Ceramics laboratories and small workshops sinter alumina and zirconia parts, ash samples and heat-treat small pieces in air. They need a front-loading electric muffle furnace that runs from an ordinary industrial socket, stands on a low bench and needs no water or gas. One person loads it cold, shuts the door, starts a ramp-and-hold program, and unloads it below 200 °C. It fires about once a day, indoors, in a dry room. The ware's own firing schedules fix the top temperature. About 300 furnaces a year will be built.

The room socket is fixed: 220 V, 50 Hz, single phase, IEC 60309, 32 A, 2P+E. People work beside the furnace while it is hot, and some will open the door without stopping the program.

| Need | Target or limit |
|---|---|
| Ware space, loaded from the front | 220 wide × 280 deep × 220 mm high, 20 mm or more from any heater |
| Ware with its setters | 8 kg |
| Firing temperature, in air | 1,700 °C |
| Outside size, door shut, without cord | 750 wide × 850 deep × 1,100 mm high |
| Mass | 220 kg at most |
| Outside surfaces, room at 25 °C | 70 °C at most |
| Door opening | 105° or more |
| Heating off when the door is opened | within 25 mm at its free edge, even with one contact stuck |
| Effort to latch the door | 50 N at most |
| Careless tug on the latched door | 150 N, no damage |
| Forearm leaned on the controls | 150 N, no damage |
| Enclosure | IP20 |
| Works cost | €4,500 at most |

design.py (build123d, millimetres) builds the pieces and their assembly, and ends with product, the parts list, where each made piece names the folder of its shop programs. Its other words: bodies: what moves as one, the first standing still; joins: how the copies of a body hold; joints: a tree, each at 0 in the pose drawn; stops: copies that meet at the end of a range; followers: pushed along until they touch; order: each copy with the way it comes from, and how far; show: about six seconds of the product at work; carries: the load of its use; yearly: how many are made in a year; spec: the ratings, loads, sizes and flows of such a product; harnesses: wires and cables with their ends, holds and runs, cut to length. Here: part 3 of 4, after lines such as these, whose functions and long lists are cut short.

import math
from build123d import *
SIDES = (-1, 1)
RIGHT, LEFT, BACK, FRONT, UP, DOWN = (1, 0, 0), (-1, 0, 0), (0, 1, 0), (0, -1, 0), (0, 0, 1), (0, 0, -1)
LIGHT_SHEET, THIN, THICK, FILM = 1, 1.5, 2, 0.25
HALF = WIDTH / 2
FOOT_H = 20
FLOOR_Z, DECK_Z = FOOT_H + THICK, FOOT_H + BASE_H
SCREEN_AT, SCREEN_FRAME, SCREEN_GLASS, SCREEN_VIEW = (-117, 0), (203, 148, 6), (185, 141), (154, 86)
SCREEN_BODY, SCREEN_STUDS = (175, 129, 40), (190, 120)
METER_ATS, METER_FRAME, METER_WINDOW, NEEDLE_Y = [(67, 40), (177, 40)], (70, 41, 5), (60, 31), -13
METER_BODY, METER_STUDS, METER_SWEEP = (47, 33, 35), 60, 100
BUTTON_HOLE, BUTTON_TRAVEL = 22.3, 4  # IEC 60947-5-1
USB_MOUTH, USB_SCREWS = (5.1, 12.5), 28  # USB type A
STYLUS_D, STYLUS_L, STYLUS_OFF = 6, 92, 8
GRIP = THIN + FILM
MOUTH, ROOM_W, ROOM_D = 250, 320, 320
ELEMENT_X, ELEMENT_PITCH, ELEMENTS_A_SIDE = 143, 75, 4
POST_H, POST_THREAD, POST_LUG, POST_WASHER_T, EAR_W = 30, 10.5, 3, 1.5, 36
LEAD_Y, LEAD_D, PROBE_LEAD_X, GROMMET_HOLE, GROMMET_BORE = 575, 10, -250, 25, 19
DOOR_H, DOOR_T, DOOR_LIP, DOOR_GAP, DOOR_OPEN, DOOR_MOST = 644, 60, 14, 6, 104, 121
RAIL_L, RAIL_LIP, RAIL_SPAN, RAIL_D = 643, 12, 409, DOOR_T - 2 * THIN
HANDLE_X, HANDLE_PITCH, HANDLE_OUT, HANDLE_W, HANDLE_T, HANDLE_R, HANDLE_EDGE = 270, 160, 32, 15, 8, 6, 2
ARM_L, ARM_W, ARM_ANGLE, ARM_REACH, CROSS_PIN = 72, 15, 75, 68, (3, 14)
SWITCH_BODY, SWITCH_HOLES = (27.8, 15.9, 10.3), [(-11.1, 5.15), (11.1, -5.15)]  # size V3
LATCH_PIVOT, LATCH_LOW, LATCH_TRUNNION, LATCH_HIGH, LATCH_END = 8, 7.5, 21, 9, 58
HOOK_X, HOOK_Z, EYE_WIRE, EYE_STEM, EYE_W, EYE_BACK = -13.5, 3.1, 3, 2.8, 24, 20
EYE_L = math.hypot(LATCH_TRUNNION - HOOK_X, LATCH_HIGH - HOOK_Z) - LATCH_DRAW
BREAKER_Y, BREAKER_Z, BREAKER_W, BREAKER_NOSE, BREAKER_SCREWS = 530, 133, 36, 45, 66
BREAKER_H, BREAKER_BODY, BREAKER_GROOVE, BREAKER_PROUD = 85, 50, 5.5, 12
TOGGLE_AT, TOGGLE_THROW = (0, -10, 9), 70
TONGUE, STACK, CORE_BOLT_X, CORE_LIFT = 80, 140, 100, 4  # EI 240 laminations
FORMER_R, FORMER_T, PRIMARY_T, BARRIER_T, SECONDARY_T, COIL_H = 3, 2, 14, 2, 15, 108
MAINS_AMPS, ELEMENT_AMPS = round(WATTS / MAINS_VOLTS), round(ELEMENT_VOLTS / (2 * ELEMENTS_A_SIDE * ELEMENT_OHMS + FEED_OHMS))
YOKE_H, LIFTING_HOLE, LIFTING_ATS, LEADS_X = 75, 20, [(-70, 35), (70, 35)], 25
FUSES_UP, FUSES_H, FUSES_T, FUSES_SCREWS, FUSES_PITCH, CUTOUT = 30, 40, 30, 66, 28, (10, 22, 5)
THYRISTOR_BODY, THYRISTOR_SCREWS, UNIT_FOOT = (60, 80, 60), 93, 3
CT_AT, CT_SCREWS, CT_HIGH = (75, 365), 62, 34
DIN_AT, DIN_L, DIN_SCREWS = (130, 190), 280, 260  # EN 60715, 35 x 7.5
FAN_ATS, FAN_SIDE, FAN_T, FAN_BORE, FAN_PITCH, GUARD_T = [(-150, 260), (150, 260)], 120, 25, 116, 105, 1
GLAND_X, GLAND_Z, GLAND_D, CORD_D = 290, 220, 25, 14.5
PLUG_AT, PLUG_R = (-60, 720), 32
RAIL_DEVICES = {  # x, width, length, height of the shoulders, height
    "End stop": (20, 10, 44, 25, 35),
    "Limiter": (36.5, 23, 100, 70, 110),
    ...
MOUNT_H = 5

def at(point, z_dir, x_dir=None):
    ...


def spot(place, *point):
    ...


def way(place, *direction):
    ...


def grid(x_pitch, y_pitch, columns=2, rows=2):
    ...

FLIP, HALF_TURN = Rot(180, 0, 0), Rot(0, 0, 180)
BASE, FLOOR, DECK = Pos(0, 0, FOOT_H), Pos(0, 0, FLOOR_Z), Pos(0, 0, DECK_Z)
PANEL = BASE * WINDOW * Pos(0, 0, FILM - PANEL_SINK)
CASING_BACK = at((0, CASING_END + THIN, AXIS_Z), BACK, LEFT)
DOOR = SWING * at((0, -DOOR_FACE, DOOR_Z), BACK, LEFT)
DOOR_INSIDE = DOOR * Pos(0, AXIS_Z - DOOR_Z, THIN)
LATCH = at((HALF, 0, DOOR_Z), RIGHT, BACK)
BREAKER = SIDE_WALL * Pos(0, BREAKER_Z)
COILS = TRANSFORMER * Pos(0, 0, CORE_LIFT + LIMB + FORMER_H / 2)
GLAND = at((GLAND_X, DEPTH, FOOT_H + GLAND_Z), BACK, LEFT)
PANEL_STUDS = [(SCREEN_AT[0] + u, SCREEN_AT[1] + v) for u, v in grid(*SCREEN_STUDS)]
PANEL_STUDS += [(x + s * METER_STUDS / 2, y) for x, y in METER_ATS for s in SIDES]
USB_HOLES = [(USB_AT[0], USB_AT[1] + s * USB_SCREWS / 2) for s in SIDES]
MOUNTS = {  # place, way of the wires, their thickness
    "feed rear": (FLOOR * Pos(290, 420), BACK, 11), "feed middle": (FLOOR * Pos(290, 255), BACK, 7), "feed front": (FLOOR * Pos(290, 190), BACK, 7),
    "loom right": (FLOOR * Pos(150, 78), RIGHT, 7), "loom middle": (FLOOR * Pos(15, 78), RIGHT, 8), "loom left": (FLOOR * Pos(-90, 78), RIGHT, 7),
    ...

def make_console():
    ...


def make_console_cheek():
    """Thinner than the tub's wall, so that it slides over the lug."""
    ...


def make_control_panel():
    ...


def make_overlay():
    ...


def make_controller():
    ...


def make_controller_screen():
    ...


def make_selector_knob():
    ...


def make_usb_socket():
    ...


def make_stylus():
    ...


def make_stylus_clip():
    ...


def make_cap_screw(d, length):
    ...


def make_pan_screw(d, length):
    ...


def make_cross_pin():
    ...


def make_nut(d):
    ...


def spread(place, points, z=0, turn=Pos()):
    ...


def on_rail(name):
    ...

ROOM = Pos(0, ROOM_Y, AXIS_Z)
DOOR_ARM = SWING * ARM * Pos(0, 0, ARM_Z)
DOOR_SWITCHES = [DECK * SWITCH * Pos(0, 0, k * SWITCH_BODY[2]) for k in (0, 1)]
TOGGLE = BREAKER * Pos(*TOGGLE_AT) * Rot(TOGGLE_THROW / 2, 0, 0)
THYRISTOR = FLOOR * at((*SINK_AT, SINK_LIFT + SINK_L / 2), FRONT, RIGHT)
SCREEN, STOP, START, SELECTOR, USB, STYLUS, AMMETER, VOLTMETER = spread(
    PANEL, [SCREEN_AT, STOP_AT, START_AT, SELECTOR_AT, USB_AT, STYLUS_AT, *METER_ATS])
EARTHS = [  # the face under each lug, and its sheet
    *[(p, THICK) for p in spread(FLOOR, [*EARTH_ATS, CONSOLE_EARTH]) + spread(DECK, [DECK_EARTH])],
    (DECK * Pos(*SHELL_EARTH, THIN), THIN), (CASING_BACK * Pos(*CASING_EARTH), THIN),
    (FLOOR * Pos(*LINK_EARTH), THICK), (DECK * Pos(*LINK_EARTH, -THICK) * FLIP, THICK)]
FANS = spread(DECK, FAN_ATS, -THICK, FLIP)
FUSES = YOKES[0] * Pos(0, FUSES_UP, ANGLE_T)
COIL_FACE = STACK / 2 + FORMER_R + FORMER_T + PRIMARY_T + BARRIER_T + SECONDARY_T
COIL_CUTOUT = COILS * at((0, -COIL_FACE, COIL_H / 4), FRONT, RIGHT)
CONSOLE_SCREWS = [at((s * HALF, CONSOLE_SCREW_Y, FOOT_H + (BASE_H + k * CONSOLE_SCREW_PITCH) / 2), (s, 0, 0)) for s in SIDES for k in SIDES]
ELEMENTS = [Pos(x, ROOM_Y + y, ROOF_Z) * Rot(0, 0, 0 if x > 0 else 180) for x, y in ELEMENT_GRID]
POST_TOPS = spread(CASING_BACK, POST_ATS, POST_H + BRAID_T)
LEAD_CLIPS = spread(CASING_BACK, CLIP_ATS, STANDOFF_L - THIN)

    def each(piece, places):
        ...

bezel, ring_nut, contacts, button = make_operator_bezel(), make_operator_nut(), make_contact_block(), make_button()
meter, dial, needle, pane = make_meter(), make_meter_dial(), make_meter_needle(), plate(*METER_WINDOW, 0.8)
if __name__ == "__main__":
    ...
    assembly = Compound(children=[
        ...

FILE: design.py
        DOOR_ARM * Rot(90, 0, 0) * make_cross_pin(),  # Cross pin-1

        BASE * make_console(),  # Console-1
        *each(make_console_cheek(), [at((x, 0, FOOT_H), RIGHT, BACK) for x in (-HALF, HALF - THICK)]),  # Console cheek
        *each(make_cap_screw(5, 8), CONSOLE_SCREWS),  # Console screw
        PANEL * Pos(0, 0, -GRIP) * make_control_panel(),  # Control panel-1
        PANEL * Pos(0, 0, -FILM) * make_overlay(),  # Overlay-1
        SCREEN * make_controller(),  # Controller-1
        SCREEN * Pos(0, 0, SCREEN_FRAME[2]) * make_controller_screen(),  # Controller screen-1
        AMMETER * meter,  # Ammeter-1
        AMMETER * Pos(0, 0, 2.5) * dial,  # Ammeter dial-1
        AMMETER * Pos(0, NEEDLE_Y, 2.5) * needle,  # Ammeter needle-1
        AMMETER * Pos(0, 0, 4) * pane,  # Ammeter pane-1
        VOLTMETER * meter,  # Voltmeter-1
        VOLTMETER * Pos(0, 0, 2.5) * dial,  # Voltmeter dial-1
        VOLTMETER * Pos(0, NEEDLE_Y, 2.5) * needle,  # Voltmeter needle-1
        VOLTMETER * Pos(0, 0, 4) * pane,  # Voltmeter pane-1
        *each(make_nut(3), spread(PANEL, PANEL_STUDS, -GRIP, FLIP)),  # Panel nut
        STOP * bezel,  # Stop bezel-1
        STOP * button,  # Stop button-1
        STOP * Pos(0, 0, -GRIP) * ring_nut,  # Stop nut-1
        STOP * Pos(0, 0, -14) * contacts,  # Stop contacts-1
        START * bezel,  # Start bezel-1
        START * button,  # Start button-1
        START * Pos(0, 0, -GRIP) * ring_nut,  # Start nut-1
        START * Pos(0, 0, -14) * contacts,  # Start contacts-1
        SELECTOR * bezel,  # Selector bezel-1
        SELECTOR * make_selector_knob(),  # Selector knob-1
        SELECTOR * Pos(0, 0, -GRIP) * ring_nut,  # Selector nut-1
        SELECTOR * Pos(0, 0, -14) * contacts,  # Selector contacts-1
        USB * make_usb_socket(),  # USB socket-1
        *each(make_pan_screw(3, 8), spread(PANEL, USB_HOLES)),  # Socket screw
        STYLUS * make_stylus_clip(),  # Stylus clip-1
        STYLUS * at((0, 0, STYLUS_OFF), BACK) * make_stylus(),  # Stylus-1
    ])


# ---------------------------------------------------------------- Product
LIGHT, DARK, WHITE = "#dedede paint", "#454545 paint", "#f6f6f4 ceramic"
STEEL, FIBRE = "steel DC01", "ceramic fibre board"  # alumina fibre: 1800 C grade at the hot face, lower grades behind
INWARD, EDGEWISE, HINGEWARD = way(DOOR, 0, 0, 1), way(DOOR, -1, 0, 0), way(DOOR, 1, 0, 0)
OUT_OF_PANEL, INTO_PANEL, UP_PANEL = way(PANEL, 0, 0, 1), way(PANEL, 0, 0, -1), way(PANEL, 0, 1, 0)


def made(material, finish, *names):
    return {n: {"folder": n.lower().replace(" ", "_"), "material": material, "finish": finish} for n in names}


def standard(size, *names, **finish):
    return {n: {"bought": size, **finish} for n in names}


def unit(sold_as, *parts):
    """The parts of one bought unit: name, material, finish, grams, then their threads."""
    return {name: {"bought": sold_as, "material": material, "finish": finish, "grams": grams, "threads": threads}
            for name, material, finish, grams, *threads in parts}


def thread(male, d, pitch, start, end, x=0, y=0):
    return {"male": male, "d": d, "pitch": pitch, "from": [x, y, start], "to": [x, y, end]}


def operator_unit(name, sold_as, moving, colour):
    return unit(sold_as, (f"{name} bezel", "zinc", "chrome", 25, thread(True, 22, 1.5, -1.6, -14)),
                (f"{name} {moving}", "PC", f"{colour} plastic", 4),
                (f"{name} nut", "PA6", "grey plastic", 3, thread(False, 22, 1.5, 0, -5)),
                (f"{name} contacts", "PA6 V0", "grey plastic", 20))


def meter_unit(name, sold_as):
    studs = [thread(True, 3, 0.5, 0, -8, s * METER_STUDS / 2) for s in SIDES]
    return unit(sold_as, (name, "ABS V0", "black plastic", 70, *studs), (f"{name} dial", "aluminium", "#dde4f4 paint", 4),
                (f"{name} needle", "aluminium", "red paint", 0.1), (f"{name} pane", "glass", "clear", 4))


def copies(name, last, first=1, step=1):
    return [f"{name}-{k}" for k in range(first, last + 1, step)]


def joined(how, host, *names):
    return [[name, host, how] for name in names]


def put(names, direction, travel):
    return {"put": [names] if isinstance(names, str) else names, "from": direction, "travel": travel}


def led(names, *moves):
    """Put in by several straight moves, each a direction and a length, from its place outward."""
    return {"put": [names] if isinstance(names, str) else names, "path": [Vector(d) * length for d, length in moves]}


def group(name, first, *steps):
    return {"group": name, "steps": [{"put": [first]}, *steps]}


def joint(name, kind, place, axis, span=None, on="frame", **more):
    return {"name": name, "type": kind, "on": on, "moves": name, "at": place, "axis": axis, **({"range": span} if span else {}), **more}


def element_steps(k):
    """An element gets its block and holder on the bench, and is lowered through the roof."""
    place, a, b = ELEMENTS[k - 1], 2 * k - 1, 2 * k
    return [group(f"element {k}", f"Heating element-{k}",
                  put(f"Passage block-{k}", UP, 180), put(copies("Leg cushion", b, a), UP, 100),
                  put(f"Holder jaw-{a}", way(place, 1, 0), 20), put(f"Holder jaw-{b}", way(place, -1, 0), 20),
                  put(f"Holder screw-{k}", way(place, -1, 0), 45),
                  put(f"Holder washer-{k}", way(place, 1, 0), 20), put(f"Holder nut-{k}", way(place, 1, 0), 20)),
            put(f"@element {k}", UP, 520)]


def earth_steps(direction, *studs):  # each lug goes under its washer when its wire is laid
    return [put([f"Earth {part}-{k}" for k in studs], direction, 20) for part in ("washer", "nut")]


def rail_step(name, s):
    """A door rail is swung in behind the pan's lips."""
    corner = spot(DOOR_INSIDE, RAIL_L / 2, s * RAIL_SPAN / 2, 0)
    return {**led(name, (EDGEWISE, 25), (INWARD, 80)), "turn": {"at": corner, "axis": INWARD, "angle": s * 25}}


PIECES = {
    **made(STEEL, LIGHT, "Base tub", "Deck seat", "Deck", "Console lug", "Base back", "Console", "Console cheek", "Control panel", "Left side",
           "Right side", "Shell rail", "Shell back", "Casing", "Casing back", "Casing bearer", "Front plate"),
    **made(STEEL, DARK, "Top cover", "Terminal guard", "Door pan", "Door angle", "Door rail", "Door stile"),
    **made(STEEL, "zinc steel", "Breaker bracket", "Sink bracket", "Switch plate", "Core angle", "Yoke plate"),
    **made("mild steel S235", LIGHT, "Floor bar", "Deck bar", "Cover ledge", "Hinge lug"),
    **made("mild steel S235", DARK, "Hinge plate", "Hinge pad"),
    **made("mild steel S235", "zinc steel", "Switch arm"),
    **made("stainless steel 304", "stainless steel", "Plug carrier", "Upper pin", "Lower pin"),
    **made("bronze CuSn12", "bronze", "Hinge bush"),
    **made("aluminium 6061-T6", "aluminium", "Handle"),
    **made("aluminium 6063-T6", "black anodised aluminium", "Heat sink"),
    **made("aluminium 1050-H14", "aluminium", "Top liner", "Side liner", "Bottom liner", "Heat shield"),
    **made(FIBRE, WHITE, "Hearth", "Roof", "Wall board", "Wide back board", "Narrow back board", "Collar lintel", "Collar jamb",
           "Floor backing", "Side backing", "Rear backing", "Roof backing", "Lintel backing", "Jamb backing", "Passage block",
           "Outer floor backing", "Outer side backing", "Outer roof backing", "Door plug half"),
    **made("ceramic steatite", WHITE, "Holder jaw"),
    **made("ceramic Al2O3", WHITE, "Flue tube"),
    **made("electrical steel M400-50A", "dark grey steel", "Transformer core"),
    **made("copper winding", "copper", "Primary winding", "Secondary winding"),
    **made("insulation winding", "#d8c890 plastic", "Coil former", "Coil barrier"),
    **made("polyester film", "#7c7c7c plastic", "Overlay"),
    **made("polyester film", "black plastic", "Rating label"),
    **made("polyester film", "white plastic", "Warning label"),
    **standard("CLINCH M3", "Latch nut", "Keeper nut"),
    **standard("CLINCH M4", "Floor nut", "Post nut", "Deck nut", "Bracket nut", "Back nut"),
    **standard("CLINCH M5", "Lug nut", "Bearer nut", "Shell nut"),
    **standard("STUD M3x25", "Switch stud"), **standard("STUD M4x10", "Casing stud"), **standard("STANDOFF M4x25", "Standoff"),
    **standard("STUD M6x10", "Insulator stud"), **standard("STUD M6x16", "Earth stud"),
    **standard("ISO4762 M5x35", "Holder screw", finish="stainless steel"), **standard("ISO4032 M5", "Holder nut", finish="stainless steel"),
    **standard("DIN137 M5", "Holder washer", finish="stainless steel"), **standard("ISO7089 M8", "Core washer"),
    **standard("ISO4032 M3", "Panel nut", "Switch nut"), **standard("ISO4032 M4", "Casing nut"),
    **standard("ISO4032 M5", "Carrier nut"), **standard("ISO4032 M6", "Earth nut"), **standard("ISO4032 M8", "Core nut"),
    **standard("ISO4762 M4x8", "Bracket screw", finish="stainless steel"), **standard("ISO4762 M5x8", "Console screw", finish="stainless steel"),
    **standard("ISO4762 M5x12", "Hinge screw", finish="stainless steel"), **standard("ISO4762 M6x16", "Terminal screw", finish="stainless steel"),
    **standard("ISO4762 M4x8", "Floor screw", "Yoke screw"), **standard("ISO4762 M4x10", "Module screw"),
    **standard("ISO4762 M4x30", "Fan screw"), **standard("ISO4762 M5x10", "Deck screw"),
    **standard("ISO4762 M5x20", "Bearer screw"),
    **standard("ISO4762 M8x12", "Angle screw"), **standard("ISO4762 M8x160", "Core bolt"),
    **standard("ISO7045 M3x6", "Latch screw", "Keeper screw"), **standard("ISO7045 M3x8", "Socket screw"),
    **standard("ISO7045 M4x8", "Back screw", "Cover screw", "Clip screw", "Plate screw"),
    **standard("ISO7045 M4x10", "Handle screw"), **standard("ISO7045 M5x35", "Carrier screw"),
    **unit("self-clinching nut M5, hardened, for stainless sheet to 90 HRB",
           ("Plug nut", "hardened stainless steel A286", "stainless steel", 0.7, thread(False, 5, 0.8, 2, -0.9))),
    **unit("MoSi2 heating element, grade 1800, U 6/12, Le 230, Lu 220, a 30, 8 V 875 W", ("Heating element", "MoSi2 ceramic", "#8c8c8c ceramic", 355)),
    **unit("aluminium contact braid for 6/12 elements, 2 x 20 mm2, 160 A, 125 long", ("Link braid", "aluminium 1350", "aluminium", 16)),
    **unit("aluminium contact braid for 6/12 elements, 2 x 20 mm2, 160 A, 300 long", ("Cross braid", "aluminium 1350", "aluminium", 35)),
    **unit("aluminium contact braid for 6/12 elements, 2 x 20 mm2, 160 A, 275 long, copper-clad eye M6", ("End braid", "aluminium 1350", "aluminium", 34)),
    **unit("spring clip for braid on 12 mm element terminals, strip 20 x 0.8, 300 C", ("Terminal clip", "stainless spring steel 301", "stainless steel", 5)),
    **unit("braided silica sleeving 12, wall 0.8, 20 long, 1000 C", ("Leg cushion", "silica ceramic fibre", WHITE, 0.6)),
    **unit("busbar insulator 30 high M6", ("Post insulator", "BMC with brass inserts", "red plastic", 33,
                                           thread(False, 6, 1, 0, POST_THREAD), thread(False, 6, 1, POST_H, POST_H - POST_THREAD))),
    **unit("conical spring washer DIN 6796 6.4", ("Terminal washer", "spring steel", "zinc steel", 1.4)),
    **unit("ceramic fibre blanket 1260 C, 6 thick, cut 570 x 500", ("Rear blanket", "ceramic fibre blanket", WHITE, 220)),
    **unit("duplex thermocouple type B, alumina sheath 8 x 163, flanged, 1800 C", ("Thermocouple", "ceramic Al2O3", "#cfcfcb ceramic", 105)),
    **unit("program controller with 7 inch touch screen and sounder, type B input, run input, 4-20 mA output, 24 V 8 W",
           ("Controller", "PC-ABS V0", "#c8c8c8 plastic", 700, *[thread(True, 3, 0.5, 0, -8, *p) for p in grid(*SCREEN_STUDS)]),
           ("Controller screen", "glass", "black plastic", 110)),
    **meter_unit("Ammeter", "panel ammeter 70 x 41, 50/5 A AC"),
    **meter_unit("Voltmeter", "panel voltmeter 70 x 41, 100 V AC"),
    **operator_unit("Stop", "push button 22 mm, momentary, red, 1 NC, 5 N", "button", "#c8141e"),
    **operator_unit("Start", "push button 22 mm, momentary, green, 1 NO, 5 N", "button", "#0a9a5a"),
    **operator_unit("Selector", "selector switch 22 mm, 2 positions, maintained, 1 NO, 150 N mm", "knob", "black"),
    **unit("USB-A panel socket, screws 28 apart",
           ("USB socket", "PVC", "grey plastic", 15, *[thread(False, 3, 0.5, -GRIP, -GRIP - 8, 0, s * USB_SCREWS / 2) for s in SIDES])),
    **unit("touch screen stylus 6 x 92", ("Stylus", "ABS", "black plastic", 3)),
    **unit("self-adhesive stylus clip 16", ("Stylus clip", "rubber", "black rubber", 2)),
    **unit("circuit breaker 2-pole D32 400 V, toggle 15 N",
           ("Breaker", "PA6-GF30 V0", "white plastic", 210), ("Breaker toggle", "PA6 V0", "#d8303a plastic", 5)),
    **unit("contactor 3-pole 65 A with 1 NO auxiliary contact, coil 24 V DC with suppressor", ("Contactor", "PA6-GF30 V0", "light grey plastic", 560)),
    **unit("rail fuse holder with semiconductor fuse 14 x 51, 50 A aR", ("Fast fuse", "PA6-GF30 V0", "white plastic", 110)),
    **unit("rail fuse holder with fuse 10 x 38, 2 A", ("Control fuse", "PA6-GF30 V0", "white plastic", 60)),
    **unit("covered fuse block, 2 poles, with ceramic fuses 6.3 x 32, 0.5 A", ("Meter fuses", "bakelite", "black plastic", 60)),
    **unit("bimetal thermal cut-out 130 C, 1 NC, 2.5 A, sleeved, with leads", ("Thermal cut-out", "PPS", "white plastic", 3)),
    **unit("flanged insulating sleeve for M8, 145 long, epoxy glass", ("Bolt sleeve", "epoxy glass G11", "#b8c070 plastic", 9)),
    **unit("rail power supply 230 V to 24 V 2.5 A", ("Power supply", "PC V0", "grey plastic", 330)),
    **unit("rail terminal block, 2 poles of 6 ways, 24 A", ("Distribution block", "PA6 V0", "blue plastic", 50)),
    **unit("latching overtemperature cut-out for rail, type B input, 24 V", ("Limiter", "PC V0", "grey plastic", 160)),
    **unit("snap-on end stop for 35 mm rail", ("End stop", "PA6 V0", "grey plastic", 10)),
    **unit("top-hat rail EN 60715 35 x 7.5, 280 long", ("DIN rail", "zinc steel", "zinc steel", 95)),
    **unit("phase-angle thyristor module 80 A 230 V, soft start, control 4-20 mA, supply 24 V, current limit by a 5 A transformer, set to 31 A",
           ("Thyristor module", "PBT-GF30 V0", "black plastic", 350)),
    **unit("current transformer 50/5, window 24", ("Current transformer", "PC V0", "black plastic", 200)),
    **unit("microswitch V3, plunger, 1 NO, end tabs 4.8, 5 A 250 V, 2 N",
           ("Door switch", "PBT", "black plastic", 6), ("Switch plunger", "PBT", "red plastic", 0.1)),
    **unit("axial fan 120 x 120 x 25, 24 V 4 W, 135 m3/h", ("Fan frame", "PBT-GF30", "black plastic", 100), ("Fan rotor", "PBT-GF30", "black plastic", 70)),
    **unit("finger guard for fan 120, pressed steel", ("Fan guard", "zinc steel", "zinc steel", 50)),
    **unit("cable gland M25 x 1.5, cable 9 to 17 mm, nylon", ("Cable gland", "PA6", "black plastic", 19, thread(True, GLAND_D, 1.5, 0, -10)),
           ("Gland nut", "PA6", "black plastic", 3, thread(False, GLAND_D, 1.5, 0, 6))),
    **unit("mains plug IEC 60309, 230 V 32 A, 2P+E", ("Mains plug", "PA6", "#2a5db0 plastic", 220)),
    **unit("push-in rubber grommet for a 25 mm hole, 25 x 19, 2 mm panel", ("Grommet", "silicone", "black rubber", 2)),
    **unit("slotted spring pin ISO 8752 3 x 14", ("Cross pin", "spring steel", "blackened steel", 0.5)),
    **unit("serrated lock washer DIN 6798 A 6.4", ("Earth washer", "zinc steel", "zinc steel", 0.4)),
    **unit("P-clip 10 mm, band 12 wide, silicone-lined steel", ("Lead clip", "zinc steel", "zinc steel", 6)),
    **unit("self-adhesive silicone strip 15 x 2, 600 long", ("Door buffer", "silicone", "dark grey rubber", 21)),
    **unit("self-adhesive cable tie mount 25 x 25", ("Tie mount", "PA6", "white plastic", 2)),
    **unit("rubber foot with stud 40 x 20, M8 x 23, 75 kg",
           ("Rubber foot", "rubber", "black rubber", 23), ("Foot stud", "zinc steel", "zinc steel", 25, thread(True, 8, 1.25, 0, 23))),
    **unit("adjustable toggle latch 75 x 30 with triangular eye, stainless, lever 30 N", ("Latch base", "stainless steel 304", "chrome", 10),
           ("Latch lever", "stainless steel 304", "chrome", 10), ("Latch eye", "stainless steel 304", "chrome", 5),
           ("Latch trunnion", "stainless steel 304", "chrome", 3)),
    **unit("catch plate 24 for toggle latch, stainless", ("Latch keeper", "stainless steel 304", "chrome", 4)),
}
for pliant in ("Link braid", "Cross braid", "End braid", "Terminal clip", "Leg cushion"):
    PIECES[pliant]["flexible"] = True

*FLOOR_MOUNTS, WALL_MOUNT, DECK_MOUNT = copies("Tie mount", len(MOUNTS))
WRAPS = [name for k in (0, 1) for name in (  # the braid on each terminal
    "Cross braid-1", *sorted(2 * copies("Link braid", 3 * k + 3, 3 * k + 1)), f"End braid-{k + 1}")]
JOINS = [
    # TIG stitch welds, and spot welds on laps
    # The corners of each pan, and the upper rails' ends on the sides, are welded too
    *joined("weld", "Base tub-1", *copies("Floor bar", 4), *copies("Console lug", 2), *copies("Deck seat", 2)),
    *joined("weld", "Deck-1", *copies("Shell rail", 2), *copies("Deck bar", 2)), ["Terminal guard-1", "Top cover-1", "weld"],
    *joined("weld", "Left side-1", "Cover ledge-1", "Hinge lug-1"),
    *joined("weld", "Right side-1", "Cover ledge-2"),
    *[[rail, ledge, "weld"] for rail in copies("Shell rail", 4, 3) for ledge in copies("Cover ledge", 2)],
    *joined("weld", "Casing-1", "Front plate-1", "Casing back-1", *copies("Casing bearer", 2)),
    *joined("weld", "Console-1", *copies("Console cheek", 2), "Control panel-1"),
    *joined("weld", "Door pan-1", *copies("Door angle", 2), *copies("Door rail", 2), *copies("Door stile", 2), *copies("Hinge pad", 2)),
    ["Lower pin-1", "Hinge pad-1", "weld"], ["Upper pin-1", "Hinge pad-2", "weld"],
    # Clinched fasteners and bushes
    *joined("press", "Base tub-1", *copies("Floor nut", 6), *copies("Post nut", 4), *copies("Earth stud", 3), "Earth stud-8"),
    *joined("press", "Deck-1", *copies("Deck nut", 10), "Earth stud-5", "Earth stud-9"), *joined("press", "Switch plate-1", *copies("Switch stud", 2)),
    ["Earth stud-4", "Console-1", "press"], ["Earth stud-6", "Right side-1", "press"],
    *joined("press", "Console lug-1", *copies("Lug nut", 2)), *joined("press", "Console lug-2", *copies("Lug nut", 4, 3)),
    *joined("press", "Casing bearer-1", *copies("Bearer nut", 2)), *joined("press", "Casing bearer-2", *copies("Bearer nut", 4, 3)),
    *joined("press", "Casing back-1", *copies("Casing stud", 2), *copies("Insulator stud", 2), *copies("Standoff", 4), "Earth stud-7"),
    *joined("press", "Left side-1", *copies("Shell nut", 3), *copies("Back nut", 3)),
    *joined("press", "Right side-1", *copies("Shell nut", 6, 4), *copies("Back nut", 6, 4), *copies("Latch nut", 2)),
    *joined("press", "Breaker bracket-1", *copies("Bracket nut", 2)), *joined("press", "Door pan-1", *copies("Keeper nut", 2)),
    *joined("press", "Plug carrier-1", *copies("Plug nut", 6)),
    ["Hinge bush-1", "Hinge lug-1", "press"], ["Hinge bush-2", "Hinge plate-1", "press"], ["Cross pin-1", "Switch arm-1", "press"],
    ["Outer floor backing-1", "Casing-1", "glue"],
    *joined("glue", "Outer floor backing-1", "Floor backing-1", "Lintel backing-1", *copies("Outer side backing", 2)),
    *[[jamb, lintel, "glue"] for jamb in copies("Jamb backing", 2) for lintel in copies("Lintel backing", 2)],
    *joined("glue", "Floor backing-1", *copies("Side backing", 2), *copies("Rear backing", 2), "Hearth-1"),
    *joined("glue", "Hearth-1", *copies("Wall board", 2), "Wide back board-1", "Narrow back board-1", "Collar lintel-1"),
    *joined("glue", "Roof-1", *copies("Wall board", 2), "Roof backing-1", "Flue tube-1", "Collar lintel-2"),
    ["Outer roof backing-1", "Roof backing-1", "glue"], ["Rear blanket-1", "Rear backing-1", "glue"],
    *[[f"Collar jamb-{k}", f"Wall board-{k}", "glue"] for k in (1, 2)],
    *[[f"Collar {board}-{k}", f"{board.title()} backing-{k}", "glue"] for board in ("lintel", "jamb") for k in (1, 2)],
    *joined("glue", "Plug carrier-1", *copies("Door plug half", 2)), ["Door plug half-1", "Door plug half-2", "glue"],
    # Varnish and self-adhesive backs
    *joined("glue", "Coil former-1", "Transformer core-1", "Primary winding-1"),
    *joined("glue", "Coil barrier-1", "Primary winding-1", "Secondary winding-1"), ["Thermal cut-out-1", "Secondary winding-1", "glue"],
    *joined("glue", "Door pan-1", "Top liner-1", "Bottom liner-1", *copies("Side liner", 2), "Heat shield-1", "Door buffer-1"),
    *joined("glue", "Base tub-1", "Rating label-1", "Warning label-1", *FLOOR_MOUNTS, WALL_MOUNT), [DECK_MOUNT, "Deck-1", "glue"],
    *joined("glue", "Overlay-1", "Control panel-1", "Stylus clip-1"),
    *[[f"{name} pane-1", f"{name}-1", "glue"] for name in ("Ammeter", "Voltmeter")],  # fixed in the meter as sold
    # Clamps and clips
    *[[f"Leg cushion-{k}", f"Heating element-{(k + 1) // 2}", "clamp"] for k in range(1, 17)],
    *[[f"Leg cushion-{k}", f"Holder jaw-{jaw}", "clamp"] for k in range(1, 17, 2) for jaw in (k, k + 1)],
    *[join for k, wrap in enumerate(WRAPS, 1) for join in joined("clamp", wrap, f"Terminal clip-{k}", f"Heating element-{(k + 1) // 2}")],
    *joined("snap", "DIN rail-1", *[f"{name}-1" for name in RAIL_DEVICES], "End stop-2"),
    # The elements hang by their weight
    *joined("rests", "Roof-1", *copies("Passage block", 8)),
    *[[f"Holder jaw-{k}", f"Passage block-{(k + 1) // 2}", "rests"] for k in range(1, 17)],
]

ORDER = [
    {"put": ["Base tub-1"]},
    put([*copies("Floor nut", 6), *copies("Earth stud", 3), "Earth stud-8"], DOWN, 20), put(copies("Post nut", 4), FRONT, 20),
    put(copies("Floor bar", 4), UP, 300), put(copies("Deck seat", 2), UP, 40),
    group("left lug", "Console lug-1", put(copies("Lug nut", 2), RIGHT, 10)), put("@left lug", FRONT, 60),
    group("right lug", "Console lug-2", put(copies("Lug nut", 4, 3), LEFT, 10)), put("@right lug", FRONT, 60),
    put(copies("Rubber foot", 4) + copies("Foot stud", 4), DOWN, 30),
    led(FLOOR_MOUNTS, (UP, 40), (FRONT, 650)), led(WALL_MOUNT, (RIGHT, 40), (UP, 120)), *earth_steps(UP, 1, 2, 3, 8),
    # The power parts are lowered into the open tub and wired from above; the devices clip onto their rail
    group("transformer", "Coil former-1",
          *[{"put": [name], "in_place": "wound"} for name in ("Primary winding-1", "Coil barrier-1", "Secondary winding-1")],
          {"put": ["Transformer core-1"], "in_place": "threaded"},  # E and I sheets are laced in from each end in turn
          put(["Core angle-1", "Yoke plate-1"], BACK, 60), put(["Core angle-2", "Yoke plate-2", "Thermal cut-out-1"], FRONT, 60),
          put(copies("Bolt sleeve", 4), BACK, 190), put(copies("Core washer", 4), BACK, 50), put(copies("Core bolt", 4), BACK, 200),
          put(copies("Core washer", 8, 5), FRONT, 50), put(copies("Core nut", 4), FRONT, 50),
          put("Meter fuses-1", BACK, 50), put(copies("Yoke screw", 2), BACK, 50)),
    put("@transformer", UP, 300), put(copies("Angle screw", 4), UP, 300),
    group("switchgear", "DIN rail-1", *[put(f"{name}-1", RIGHT, DIN_L) for name in RAIL_DEVICES], put("End stop-2", RIGHT, DIN_L)),
    put("@switchgear", UP, 300),
    group("thyristor", "Heat sink-1", put(["Thyristor module-1", "Sink bracket-1"], FRONT, 20), put(copies("Module screw", 4), FRONT, 80)),
    put("@thyristor", UP, 300), put("Current transformer-1", UP, 300), put(copies("Floor screw", 6), UP, 300),
    put("Cable gland-1", BACK, 20), put("Gland nut-1", FRONT, 20), put("Mains plug-1", BACK, 50),
    led(["Breaker-1", "Breaker toggle-1"], (LEFT, 60), (UP, 200)),  # wired in the hand, then set into its window
    group("bracket", "Breaker bracket-1", put(copies("Bracket nut", 2), LEFT, 10)), led("@bracket", (LEFT, 130), (UP, 200)),
    put(copies("Bracket screw", 2), RIGHT, 15),
    group("interlock", "Switch plate-1", put(copies("Switch stud", 2), UP, 30),
          *[put([f"Door switch-{k}", f"Switch plunger-{k}"], DOWN, 30) for k in (1, 2)], put(copies("Switch nut", 2), DOWN, 20)),
    group("deck", "Deck-1", put([*copies("Deck nut", 10), "Earth stud-9"], UP, 20), put("Earth stud-5", DOWN, 20),
          put(copies("Deck bar", 2), DOWN, 30), put(copies("Shell rail", 2), UP, 20), put(copies("Grommet", 3), UP, 15),
          *earth_steps(UP, 5), *earth_steps(DOWN, 9), put(DECK_MOUNT, DOWN, 30),
          put(copies("Fan frame", 2) + copies("Fan rotor", 2), DOWN, 40), put(copies("Fan guard", 2), DOWN, 40), put(copies("Fan screw", 8), DOWN, 40),
          put("@interlock", DOWN, 30), put(copies("Plate screw", 2), DOWN, 40)),
    put("@deck", UP, 60),

    group("front bearer", "Casing bearer-1", led(copies("Bearer nut", 2), (UP, 5), (BACK, 30))),
    group("rear bearer", "Casing bearer-2", led(copies("Bearer nut", 4, 3), (UP, 5), (BACK, 30))),
    group("casing back", "Casing back-1",
          put([*copies("Casing stud", 2), *copies("Insulator stud", 2), *copies("Standoff", 4), "Earth stud-7"], FRONT, 30)),
    group("hot zone", "Casing-1", put("@front bearer", DOWN, 20), put("@rear bearer", DOWN, 20),
          put("Front plate-1", FRONT, 20), put("@casing back", BACK, 20),
          *[put(names, UP, 620) for names in (
              "Rear blanket-1", "Outer floor backing-1", copies("Outer side backing", 2), "Lintel backing-1", "Floor backing-1",
              copies("Side backing", 2), "Rear backing-1", "Rear backing-2", "Hearth-1", "Wide back board-1", "Narrow back board-1")],
          *[put(names, FRONT, 130) for names in ("Collar lintel-1", copies("Collar jamb", 2), "Collar lintel-2")],
          *[put(names, UP, 620) for names in (
              copies("Jamb backing", 2), copies("Wall board", 2), "Roof-1", "Lintel backing-2", "Roof backing-1", "Outer roof backing-1",
              "Flue tube-1")]),
    put("@hot zone", UP, 60), put(copies("Bearer screw", 4), DOWN, 25),
    group("right side", "Right side-1", put(copies("Shell nut", 6, 4), UP, 10), put(copies("Back nut", 6, 4), FRONT, 10),
          put(copies("Latch nut", 2), LEFT, 40), put("Earth stud-6", DOWN, 20), put("Cover ledge-2", LEFT, 50)),
    group("shell", "Left side-1", put(copies("Shell nut", 3), UP, 10), put(copies("Back nut", 3), FRONT, 10),
          put("Cover ledge-1", RIGHT, 50), put("Hinge lug-1", RIGHT, 40), put(copies("Shell rail", 4, 3), RIGHT, 40),
          put("@right side", RIGHT, 60), put("Hinge bush-1", UP, 15)),
    put("@shell", UP, 700),
    led(copies("Deck screw", 6), (DOWN, 40), (FRONT, 650)),
    *[led(f"Earth {part}-6", (UP, 45), (LEFT, 35), (BACK, 50)) for part in ("washer", "nut")], *earth_steps(BACK, 7),
    put("Thermocouple-1", BACK, 260), put(copies("Casing nut", 2), BACK, 80),
    put(copies("Post insulator", 2) + copies("Lead clip", 4), BACK, 80), put(copies("Clip screw", 4), BACK, 80),
    *[step for k in range(1, len(ELEMENTS) + 1) for step in element_steps(k)],
    put([*copies("Link braid", 6), "Cross braid-1"], UP, 80), led(copies("End braid", 2), (UP, 30), (FRONT, 15), (UP, 60)),
    put(copies("Terminal clip", 16), UP, 80), put(copies("Terminal washer", 2), BACK, 40), put(copies("Terminal screw", 2), BACK, 40),

    group("plug", "Plug carrier-1", put(copies("Plug nut", 6, 1, 2), EDGEWISE, 10), put(copies("Plug nut", 6, 2, 2), HINGEWARD, 10),
          put("Door plug half-1", INWARD, 70), put("Door plug half-2", INWARD, 70)),
    group("door", "Door pan-1", put(copies("Keeper nut", 2), HINGEWARD, 20),
          *[led(name, (lift, 40), (EDGEWISE, 30), (INWARD, 70))
            for name, lift in (("Hinge pad-1", UP), ("Lower pin-1", UP), ("Hinge pad-2", DOWN), ("Upper pin-1", DOWN))],
          rail_step("Door rail-1", -1), rail_step("Door rail-2", 1), put(copies("Door stile", 2) + copies("Door angle", 2), INWARD, 70),
          put(["Top liner-1", "Bottom liner-1", *copies("Side liner", 2), "Heat shield-1"], INWARD, 70), put("Door buffer-1", HINGEWARD, 10),
          put("Handle-1", way(DOOR, 0, 0, -1), 20), put(copies("Handle screw", 2), INWARD, 80),
          put("@plug", INWARD, 70),
          put(copies("Carrier nut", 6, 1, 2), HINGEWARD, 20), put(copies("Carrier screw", 6, 1, 2), HINGEWARD, 40),
          put(copies("Carrier nut", 6, 2, 2), EDGEWISE, 20), put(copies("Carrier screw", 6, 2, 2), EDGEWISE, 40),
          put("Latch keeper-1", EDGEWISE, 10), put(copies("Keeper screw", 2), EDGEWISE, 15)),
    put("@door", UP, 700),
    group("top hinge", "Hinge plate-1", put("Hinge bush-2", DOWN, 10)), put("@top hinge", UP, 20), put(copies("Hinge screw", 3), UP, 20),
    # The door is then latched, and the switches are set on their slotted plate just past the click
    {**led("Switch arm-1", (DOWN, 11.6), (RIGHT, 12), (FRONT, 60)), "turn": {"at": spot(DOOR_ARM, 0, 0), "axis": UP, "angle": DOOR_OPEN - ARM_ANGLE}},
    put("Cross pin-1", way(DOOR_ARM, 0, -1, 0), 20),
    put(["Latch base-1", "Latch lever-1", "Latch trunnion-1", "Latch eye-1"], RIGHT, 20), put(copies("Latch screw", 2), RIGHT, 30),

    group("console", "Console-1", put("Earth stud-4", DOWN, 20), put("Control panel-1", INTO_PANEL, 130),
          put(copies("Console cheek", 2), BACK, 130), *earth_steps(UP, 4),
          put("Overlay-1", OUT_OF_PANEL, 20), put(["Controller-1", "Controller screen-1"], OUT_OF_PANEL, 60),
          *[put([f"{name}{part}-1" for part in ("", " dial", " needle", " pane")], OUT_OF_PANEL, 60) for name in ("Ammeter", "Voltmeter")],
          put(copies("Panel nut", 8), INTO_PANEL, 20),
          *[step for name, moving in (("Stop", "button"), ("Start", "button"), ("Selector", "knob")) for step in (
              put([f"{name} bezel-1", f"{name} {moving}-1"], OUT_OF_PANEL, 40),
              put(f"{name} nut-1", INTO_PANEL, 30), put(f"{name} contacts-1", INTO_PANEL, 30))],
          put("USB socket-1", INTO_PANEL, 30), put(copies("Socket screw", 2), OUT_OF_PANEL, 25), put("Stylus clip-1", OUT_OF_PANEL, 20)),
    put("@console", FRONT, 120), put(copies("Console screw", 2), LEFT, 15), put(copies("Console screw", 4, 3), RIGHT, 15),
    put(["Base back-1", "Shell back-1"], BACK, 40), put(copies("Back screw", 10), BACK, 15),
    group("cover", "Top cover-1", put("Terminal guard-1", DOWN, 20)), put("@cover", UP, 30), put(copies("Cover screw", 4), UP, 15),
    put(["Rating label-1", "Warning label-1"], RIGHT, 5), put("Stylus-1", OUT_OF_PANEL, 30),
]


# ---------------------------------------------------------------- Wiring
TUB_OPEN, SHELL_ON = "Mains plug-1", "Latch screw-1"


def end(on, place, out, by="ferrule", row=RIGHT, pitch=6):
    return {"on": on, "by": by, "at": place, "out": out, "row": row, "pitch": pitch}


def rail_end(name, side, z, x=0, pitch=5):
    middle, _, length = RAIL_DEVICES[name][:3]
    return end(f"{name}-1", (middle + x, DIN_AT[1] + side[1] * length / 2, FLOOR_Z + z), side, pitch=pitch)


def panel_end(name, place, x, y, depth, by="ferrule", row=RIGHT, pitch=6):
    return end(f"{name}-1", spot(place, x, y, -depth), INTO_PANEL, by, row, pitch)


def breaker_end(side, pole):
    return end("Breaker-1", spot(BREAKER, pole * BREAKER_W / 4, side[2] * BREAKER_H / 2, -32), side)


def winding_end(name, x, side):  # sleeved leads are brazed to both ends of the strip before it is varnished
    layers = FORMER_T + (PRIMARY_T / 2 if name == "Primary" else PRIMARY_T + BARRIER_T + SECONDARY_T / 2)
    return end(f"{name} winding-1", spot(COILS, x, side[1] * (STACK / 2 + FORMER_R + layers), COIL_H / 2), UP, "lead")


def earth_end(k, out):
    face, _ = EARTHS[k - 1]
    return end(f"Earth stud-{k}", spot(face, 0, 0), out, "ring M6", way(face, 0, 0, 1))


def tie(name):
    place, along, bundle = MOUNTS[name]
    return {"tie": f"Tie mount-{list(MOUNTS).index(name) + 1}", "at": spot(place, 0, 0, MOUNT_H + bundle / 2), "along": along}


def harness(name, ends, runs, wires=(), cables=(), holds=None, after=TUB_OPEN, sleeved=()):
    ties = {stop: tie(stop) for run in runs for stop in run if stop in MOUNTS}
    runs = [{"via": run, "cover": "sleeve"} if run[-1] in sleeved else run for run in runs]
    return {"name": name, "after": after, "ends": ends, "holds": {**ties, **(holds or {})}, "runs": runs, "wires": wires, "cables": cables}


def jumper(name, start, finish, via, *wires, **more):
    return harness(name, {"a": start, "b": finish}, [["a", *via, "b"]],
                   [[net, f"a.{k}", f"b.{k}", size, amps] for k, (net, size, amps) in enumerate(wires, 1)], **more)


def element_lead(name, k, length, *via):
    s = SIDES[k]
    ends = {"coil": end("Secondary winding-1", spot(COILS, s * LEADS_X, COIL_FACE, COIL_H / 2 - 10), BACK, "lead"),
            "lug": end(f"End braid-{k + 1}", spot(POST_TOPS[k], 0, 0), DOWN, "ring M6", BACK)}
    holds = {clip: {"by": f"Lead clip-{n + 1}", "at": spot(LEAD_CLIPS[n], 0, 0, LEAD_D / 2 + 2), "along": UP}
             for n, clip in enumerate(("low clip", "high clip"), 2 * k)}
    run = ["coil", length, *via, *[(s * ELEMENT_X, LEAD_Y, DECK_Z + z) for z in (-20, 20)], "low clip", 301, "high clip", 131, "lug"]
    return harness(name, ends, [run], [[f"HEAT{s:+}", "coil.1", "lug.1", "35 mm2 black silicone", ELEMENT_AMPS]], holds=holds, after=SHELL_ON)


def switch_end(k):
    place = DOOR_SWITCHES[k - 1]
    return end(f"Door switch-{k}", spot(place, SWITCH_BODY[0] / 2 + 8, 0, SWITCH_BODY[2] / 2), way(place, 1, 0), "spade 4.8", way(place, 0, 1), 8)


LIVE, NEUTRAL, BOND = "10 mm2 brown", "10 mm2 blue", "6 mm2 green-yellow"
PLUS, MINUS, SIGNAL, TAP = "0.5 mm2 red", "0.5 mm2 black", "0.5 mm2 white", "0.75 mm2 orange silicone 600 V"
CONTACTS = {name.lower(): panel_end(f"{name} contacts", place, 0, 0, 50, row=UP_PANEL, pitch=16)
            for name, place in (("Stop", STOP), ("Start", START), ("Selector", SELECTOR))}
HARNESSES = [
    harness("Mains cord",
            {"plug": end("Mains plug-1", (*PLUG_AT, PLUG_R), RIGHT, "mould", UP),
             "strip": {"by": "strip", "at": spot(GLAND, 0, 0, -24), "along": FRONT},
             "live": breaker_end(UP, -1), "neutral": breaker_end(UP, 1), "earth": earth_end(1, RIGHT)},
            [["plug", 595, (150, 740, 10), (270, 735, 110), (GLAND_X, 700, 225), "gland", 34, "strip"],
             ["strip", 230, (260, 545, 255), (250, 500, 255), (285, 505, 240), "live"],
             ["strip", 230, (235, 570, 250), (215, 540, 250), (275, 539, 235), "neutral"],
             ["strip", 340, (255, 575, 205), (235, 590, 130), (250, 548, 55), "earth"]],
            [["L", "strip.1", "live.1", "6 mm2 brown silicone", MAINS_AMPS], ["N", "strip.2", "neutral.1", "6 mm2 blue silicone", MAINS_AMPS],
             ["PE", "strip.3", "earth.1", f"{BOND} silicone"]],
            [{"kind": "3x6 silicone mains cable", "d": CORD_D, "from": "plug", "to": "strip",
              "cores": [["L", "1", "1", "brown", MAINS_AMPS], ["N", "2", "2", "blue", MAINS_AMPS], ["PE", "3", "3", "green-yellow", 0]]}],
            {"gland": {"by": "Cable gland-1", "at": spot(GLAND, 0, 0, 10), "along": BACK}}, sleeved=("live", "neutral")),
    # Backs and top cover are earthed by their screws on masked seats, the door by its bare pins and bushes
    # All wires to the console have a loop that lets it lie face down in front of the base
    jumper("Console earth", earth_end(3, FRONT), earth_end(4, BACK), [320, (-215, 60, 110), (-215, 0, 110)], ("PE", BOND, 0), after=SHELL_ON),
    jumper("Deck earth", earth_end(8, LEFT), earth_end(9, LEFT), [340, (-250, 545, 60), (-270, 545, 160), (-235, 545, 270)], ("PE", BOND, 0), after="@deck"),
    harness("Upper earths", {"deck": earth_end(5, RIGHT), "shell": earth_end(6, LEFT), "casing": earth_end(7, DOWN)},
            [["deck", 115, (245, 590, 308), "shell"], ["deck", 130, (232, 572, 325), "casing"]],
            [["PE", "deck.1", f"{to}.1", f"{BOND} silicone"] for to in ("shell", "casing")], after=SHELL_ON),
    harness("Mains feed",
            {"live": breaker_end(DOWN, -1), "neutral": breaker_end(DOWN, 1),
             "fuse": rail_end("Fast fuse", BACK, 28), "line": rail_end("Contactor", FRONT, 75, 18)},
            [["live", 260, (270, 525, 65), (230, 505, 60), (275, 470, 45), "feed rear"],
             ["neutral", 290, (280, 555, 65), (305, 575, 50), (305, 490, 45), "feed rear"],
             ["feed rear", 255, (260, 340, 42), (170, 295, 45), "fuse"],
             ["feed rear", 175, (290, 302, 42), "feed middle", 67, "feed front", 180, (250, 100, 70), "line"]],
            [["L1", "live.1", "fuse.1", LIVE, MAINS_AMPS], ["N1", "neutral.1", "line.1", NEUTRAL, MAINS_AMPS]]),
    jumper("Fuse link", rail_end("Fast fuse", FRONT, 28), rail_end("Contactor", FRONT, 75), [100, (170, 100, 75)], ("L2", LIVE, MAINS_AMPS)),
    jumper("Thyristor feed", rail_end("Contactor", BACK, 75), end("Thyristor module-1", spot(THYRISTOR, 15, -25, THYRISTOR_BODY[2]), FRONT),
           [115], ("L3", LIVE, MAINS_AMPS)),
    jumper("Primary feed", end("Thyristor module-1", spot(THYRISTOR, -15, -25, THYRISTOR_BODY[2]), FRONT), winding_end("Primary", LEADS_X, FRONT),
           [485, (160, 330, 90), (125, 355, 62), *[spot(FLOOR, CT_AT[0] + x, CT_AT[1], CT_HIGH) for x in (15, -15)],
            (25, 350, 90), (15, 310, 175), (-65, 305, 228)], ("L4", f"{LIVE} silicone", MAINS_AMPS)),
    jumper("Primary return", rail_end("Contactor", BACK, 75, 18), winding_end("Primary", -LEADS_X, FRONT),
           [475, (195, 280, 135), (20, 275, 205), (-120, 285, 230)], ("N2", f"{NEUTRAL} silicone", MAINS_AMPS)),
    element_lead("Left element lead", 0, 335, (-150, 560, 195)),
    element_lead("Right element lead", 1, 515, (-85, 555, 182), (100, 570, 205)),
    jumper("Meter taps", {**winding_end("Secondary", 0, BACK), "pitch": 2 * LEADS_X},
           end("Meter fuses-1", spot(FUSES, 0, -FUSES_H / 2, FUSES_T / 2), DOWN, pitch=FUSES_PITCH), [55], *[(f"HEAT{s:+}", TAP, 0.01) for s in SIDES]),
    jumper("Control tap", rail_end("Fast fuse", BACK, 40), rail_end("Control fuse", BACK, 30), [62, (135, 265, 60)], ("L1", "2.5 mm2 brown", 0.5)),
    harness("Control supply",
            {"supply": rail_end("Power supply", FRONT, 55), "fuse": rail_end("Control fuse", FRONT, 30),
             "line": rail_end("Contactor", FRONT, 88, 18), "earth": earth_end(2, RIGHT)},
            [["supply", 70, (115, 120, 62), "fuse"], ["supply", 165, (120, 110, 105), (190, 105, 120), "line"], ["supply", 80, (100, 110, 45), "earth"]],
            [["PE", "supply.1", "earth.1", "1.5 mm2 green-yellow"], ["N1", "supply.2", "line.1", "1.5 mm2 blue", 0.5],
             ["L5", "supply.3", "fuse.1", "1.5 mm2 brown", 0.5]]),
    jumper("24 V link", rail_end("Power supply", BACK, 55), rail_end("Distribution block", BACK, 25), [100, (78, 268, 62)],
           ("+24V", PLUS, 1.5), ("0V", MINUS, 1.5)),
    jumper("Thyristor supply", rail_end("Distribution block", BACK, 35), end("Thyristor module-1", spot(THYRISTOR, -15, 25, THYRISTOR_BODY[2]), FRONT),
           [235, (60, 260, 95), (120, 315, 150)], ("+24V", PLUS, 0.1), ("0V", MINUS, 0.1), sleeved=["b"]),
    harness("Fan leads",
            {"block": end("Distribution block-1", spot(on_rail("Distribution block"), 0, 0, 50), UP),
             **{f"fan{k}": end(f"Fan frame-{k}", spot(FANS[k - 1], s * FAN_SIDE / 2, 0, 10), (s, 0, 0), "lead", BACK, 2) for k, s in ((1, 1), (2, -1))}},
            [["block", 270, (55, 180, 160), (0, 170, 265), "fans"], ["fans", 115, "fan1"], ["fans", 115, "fan2"]],
            [[net, f"block.{pin}", f"fan{k}.{pin}", f"AWG24 {colour}", 0.2] for k in (1, 2) for net, pin, colour in (("+24V", 1, "red"), ("0V", 2, "black"))],
            after=SHELL_ON, sleeved=["fans"]),
    # Stop, start with the holding contact across it, both door switches, the winding's cut-out and the limiter lie in series
    # with the contactor's coil; the controller sees the coil's voltage, and holds its output at zero without it
    harness("Control loom",
            {**CONTACTS, "block": rail_end("Distribution block", FRONT, 25), "limiter": rail_end("Limiter", FRONT, 45),
             "coil": rail_end("Contactor", FRONT, 25, 8), "screen": panel_end("Controller", SCREEN, 0, -45, SCREEN_BODY[2]),
             "door1": switch_end(1), "door2": switch_end(2),
             "winding": end("Thermal cut-out-1", spot(COIL_CUTOUT, 0, -CUTOUT[1] / 2, CUTOUT[2] / 2), DOWN, "lead", pitch=3)},
            [["coil", 85, "loom right", 140, "loom middle", 110, "loom left"],
             ["loom right", 330, (250, 50, 55), (270, 0, 100), (215, 5, 120), "selector"],
             ["loom right", 330, (215, 45, 50), (200, -10, 50), (110, -10, 60), (120, 5, 110), "start"],
             ["loom middle", 330, (80, 50, 50), (70, -10, 50), (10, -5, 70), (55, 5, 110), "stop"],
             ["loom middle", 125, (55, 90, 40), "block"], ["loom middle", 120, (-10, 85, 50), "limiter"],
             ["loom left", 330, (-150, 50, 50), (-140, -10, 50), (-70, -10, 60), (-100, 10, 105), "screen"],
             ["loom left", 345, (-150, 100, 35), (-135, 240, 50), (-130, 280, 110), "winding"],
             ["loom left", 415, (-180, 95, 35), (-200, 150, 35), (-300, 140, 70), "wall"],
             ["wall", 120, (-305, 118, 270), "door1"], ["wall", 105, (-305, 112, 262), "door2"]],
            [["+24V", "block.1", "selector.1", PLUS, 1], ["ON", "selector.2", "stop.1", PLUS, 1], ["ON", "stop.1", "screen.1", PLUS, 0.5],
             ["ON", "screen.1", "limiter.1", PLUS, 0.1], ["0V", "block.2", "screen.2", MINUS, 0.4], ["0V", "block.3", "limiter.2", MINUS, 0.1],
             ["READY", "stop.2", "start.1", SIGNAL, 0.4], ["READY", "start.1", "coil.1", SIGNAL, 0.4], ["RUN", "start.2", "coil.2", SIGNAL, 0.4],
             ["RUN", "coil.2", "door1.1", SIGNAL, 0.4], ["SHUT1", "door1.2", "door2.1", SIGNAL, 0.4], ["SHUT2", "door2.2", "winding.1", SIGNAL, 0.4],
             ["COOL", "winding.2", "limiter.3", SIGNAL, 0.4], ["COIL", "limiter.4", "coil.3", SIGNAL, 0.4],
             ["COIL", "limiter.4", "screen.3", SIGNAL, 0.01], ["0V", "block.4", "coil.4", MINUS, 0.4]],
            after=SHELL_ON, sleeved=[*CONTACTS, "screen", "winding", "wall"]),
    harness("Signal loom",
            {"screen": panel_end("Controller", SCREEN, 60, 40, SCREEN_BODY[2]), "ammeter": panel_end("Ammeter", AMMETER, 0, 0, METER_BODY[2]),
             "voltmeter": panel_end("Voltmeter", VOLTMETER, 0, 0, METER_BODY[2]),
             "fuses": end("Meter fuses-1", spot(FUSES, 0, FUSES_H / 2 - 5, FUSES_T), BACK, pitch=FUSES_PITCH),
             "ring": end("Current transformer-1", spot(FLOOR, *CT_AT, CT_HIGH + 25), UP),
             "gate": end("Thyristor module-1", spot(THYRISTOR, -THYRISTOR_BODY[0] / 2, 10, 35), LEFT, row=UP)},
            [["screen", 400, (-90, 20, 215), (-110, 70, 150), (-50, 100, 60), "signal front"],
             ["ammeter", 420, (60, 20, 225), (-20, 60, 190), (-45, 95, 60), "signal front"],
             ["voltmeter", 460, (165, 20, 220), (40, 70, 175), (-40, 95, 60), "signal front"],
             ["signal front", 315, (-40, 230, 32), (15, 280, 42), (20, 330, 40), "signal rear"],
             ["signal rear", 400, (20, 480, 70), (0, 520, 200), (-90, 535, 255), "fuses"], ["signal rear", 210, (40, 450, 70), (70, 390, 120), "ring"],
             ["signal rear", 270, (45, 460, 70), (85, 400, 145), "gate"]],
            [["DRIVE+", "screen.1", "gate.1", PLUS, 0.02], ["DRIVE-", "screen.2", "gate.2", MINUS, 0.02],
             *[[f"AMPS{k}", *ends, "1 mm2 grey", 3.2] for k, ends in enumerate((("ring.1", "ammeter.1"), ("ammeter.2", "gate.3"), ("gate.4", "ring.2")), 1)],
             *[[f"VOLTS{k}", f"voltmeter.{k}", f"fuses.{k}", TAP, 0.01] for k in (1, 2)]],
            sleeved=["signal front", "signal rear", "fuses", "gate"]),
    harness("Thermocouple leads",
            {"probe": end("Thermocouple-1", spot(CASING_BACK, 0, -15, 17), DOWN, "screw", pitch=4),
             "screen": panel_end("Controller", SCREEN, -65, -45, SCREEN_BODY[2]), "limiter": rail_end("Limiter", BACK, 45)},
            [["probe", 775, (-120, LEAD_Y, 440), *[(PROBE_LEAD_X, LEAD_Y, DECK_Z + z) for z in (30, -30)], (-285, 570, 70), "probe rear",
              170, (-290, 302, 42), "probe front", 500, (-270, 100, 45), (-280, 10, 60), (-260, 0, 150), (-200, 5, 135), "screen"],
             ["probe front", 415, (-220, 190, 30), (-40, 268, 55), "limiter"]],
            cables=[{"kind": "2x0.25 silicone cable", "d": 3.6, "from": "probe", "to": to,
                     "cores": [[f"TC{k}+", f"{2 * k - 1}", "1", "grey", 0], [f"TC{k}-", f"{2 * k}", "2", "white", 0]]}
                    for k, to in ((1, "screen"), (2, "limiter"))], after=SHELL_ON),
    harness("USB lead",
            {"socket": panel_end("USB socket", USB, 0, 0, 28 + GRIP, "mould"), "screen": panel_end("Controller", SCREEN, 60, -20, SCREEN_BODY[2], "USB-A")},
            [["socket", 170, (0, 5, 125), "screen"]], cables=[{"kind": "USB cable", "d": 4, "from": "socket", "to": "screen", "amps": 0.5}],
            after="Stylus clip-1"),
]


def latched(lever):
    """Lever and eye, with the eye's bar lying on the keeper; the lever ends 5 degrees past dead centre."""
    crank = Vector(LATCH_TRUNNION - LATCH_PIVOT, LATCH_HIGH - LATCH_LOW).rotate(Axis.Z, lever)
    slant = math.asin((LATCH_LOW + crank.Y - HOOK_Z) / EYE_L)
    return {"latch": lever, "eye": 180 - EYE_BACK - lever + math.degrees(slant)}


def act(name, moves, span, grip, place, by, *curve, source="usual value, not measured"):
    return {"act": name, "joint": moves, "from": span[0], "to": span[1], "grip": grip, "at": place, "hold": "Base tub-1",
            "by": by, "curve": curve, "source": source}


def key_press(name, place):
    return act("key press", name.lower(), (0, BUTTON_TRAVEL), f"{name} button-1", spot(place, 0, 0, 13), [f"{name} contacts-1"],
               (0, 1.5), (2, 3.5), (BUTTON_TRAVEL, 5))


ACTS = [
    {"act": "load crucible", "mate": "crucible 50 ml", "at": spot(ROOM, 0, 0, -MOUTH / 2), "hold": "Hearth-1", "by": ["its weight"],
     "curve": [(0, 1), (300, 1)], "source": "worked"},
    act("door", "door", (0, DOOR_OPEN), "Handle-1", spot(DOOR, -HANDLE_X, 0, HANDLE_T / 2 - HANDLE_OUT),
        [["Door pan-1", "Hinge bush-1"], "Door switch-1", "squeezed fibre"], (0, 0.5), (DOOR_OPEN - 1, 0.7), (DOOR_OPEN, 15),
        source="friction worked, last push guessed"),
    act("lid latch", "latch", (60, 0), "Latch lever-1", spot(LATCH, LATCH_END - 1, 0, 16), [["Latch lever-1", "Latch base-1"], "squeezed fibre"],
        (60, 0), (35, 5), (18, 30), (5, 0), (0, -5)),
    act("breaker on", "breaker", (0, TOGGLE_THROW), "Breaker toggle-1", spot(TOGGLE, 0, 0, 13), [["Breaker toggle-1", "Breaker-1"]],
        (0, 3), (50, 15), (60, 0), (TOGGLE_THROW, -3)),
    act("knob detent", "selector", (0, 90), "Selector knob-1", spot(SELECTOR, 0, 0, 20), [["Selector knob-1", "Selector bezel-1"]],
        (0, 0), (30, 150), (50, 0), (70, -80), (90, 0)),
    act("take stylus", "stylus", (0, 20), "Stylus-1", spot(STYLUS, 0, 25, STYLUS_OFF), [["Stylus-1", "Stylus clip-1"]],
        (0, 0), (0.5, 2), (4, 0), (20, 0), source="worked"),
    key_press("Start", START),
    key_press("Stop", STOP),
]

product = {
    "name": "Muffle furnace 1700 C, 7 kW",
    "yearly": 300,
    "pieces": PIECES,
    "bodies": {
        "frame": [],
        "door": ["Door pan-1", *copies("Door rail", 2), *copies("Door stile", 2), "Lower pin-1", "Upper pin-1", "Top liner-1",
                 "Bottom liner-1", *copies("Side liner", 2), "Plug carrier-1", *copies("Door plug half", 2), *copies("Carrier screw", 6),
                 *copies("Carrier nut", 6), "Handle-1", *copies("Handle screw", 2), "Latch keeper-1", *copies("Keeper nut", 2),
                 *copies("Keeper screw", 2), *copies("Door angle", 2), *copies("Hinge pad", 2), *copies("Plug nut", 6),
                 "Heat shield-1", "Door buffer-1", "Switch arm-1", "Cross pin-1"],
        "latch": ["Latch lever-1"], "eye": ["Latch trunnion-1", "Latch eye-1"],
        "plunger 1": ["Switch plunger-1"], "plunger 2": ["Switch plunger-2"], "breaker": ["Breaker toggle-1"],
        "selector": ["Selector knob-1"], "start": ["Start button-1"], "stop": ["Stop button-1"], "stylus": ["Stylus-1"],
        "amps": ["Ammeter needle-1"], "volts": ["Voltmeter needle-1"], "left fan": ["Fan rotor-1"], "right fan": ["Fan rotor-2"],
    },
    "joins": JOINS,
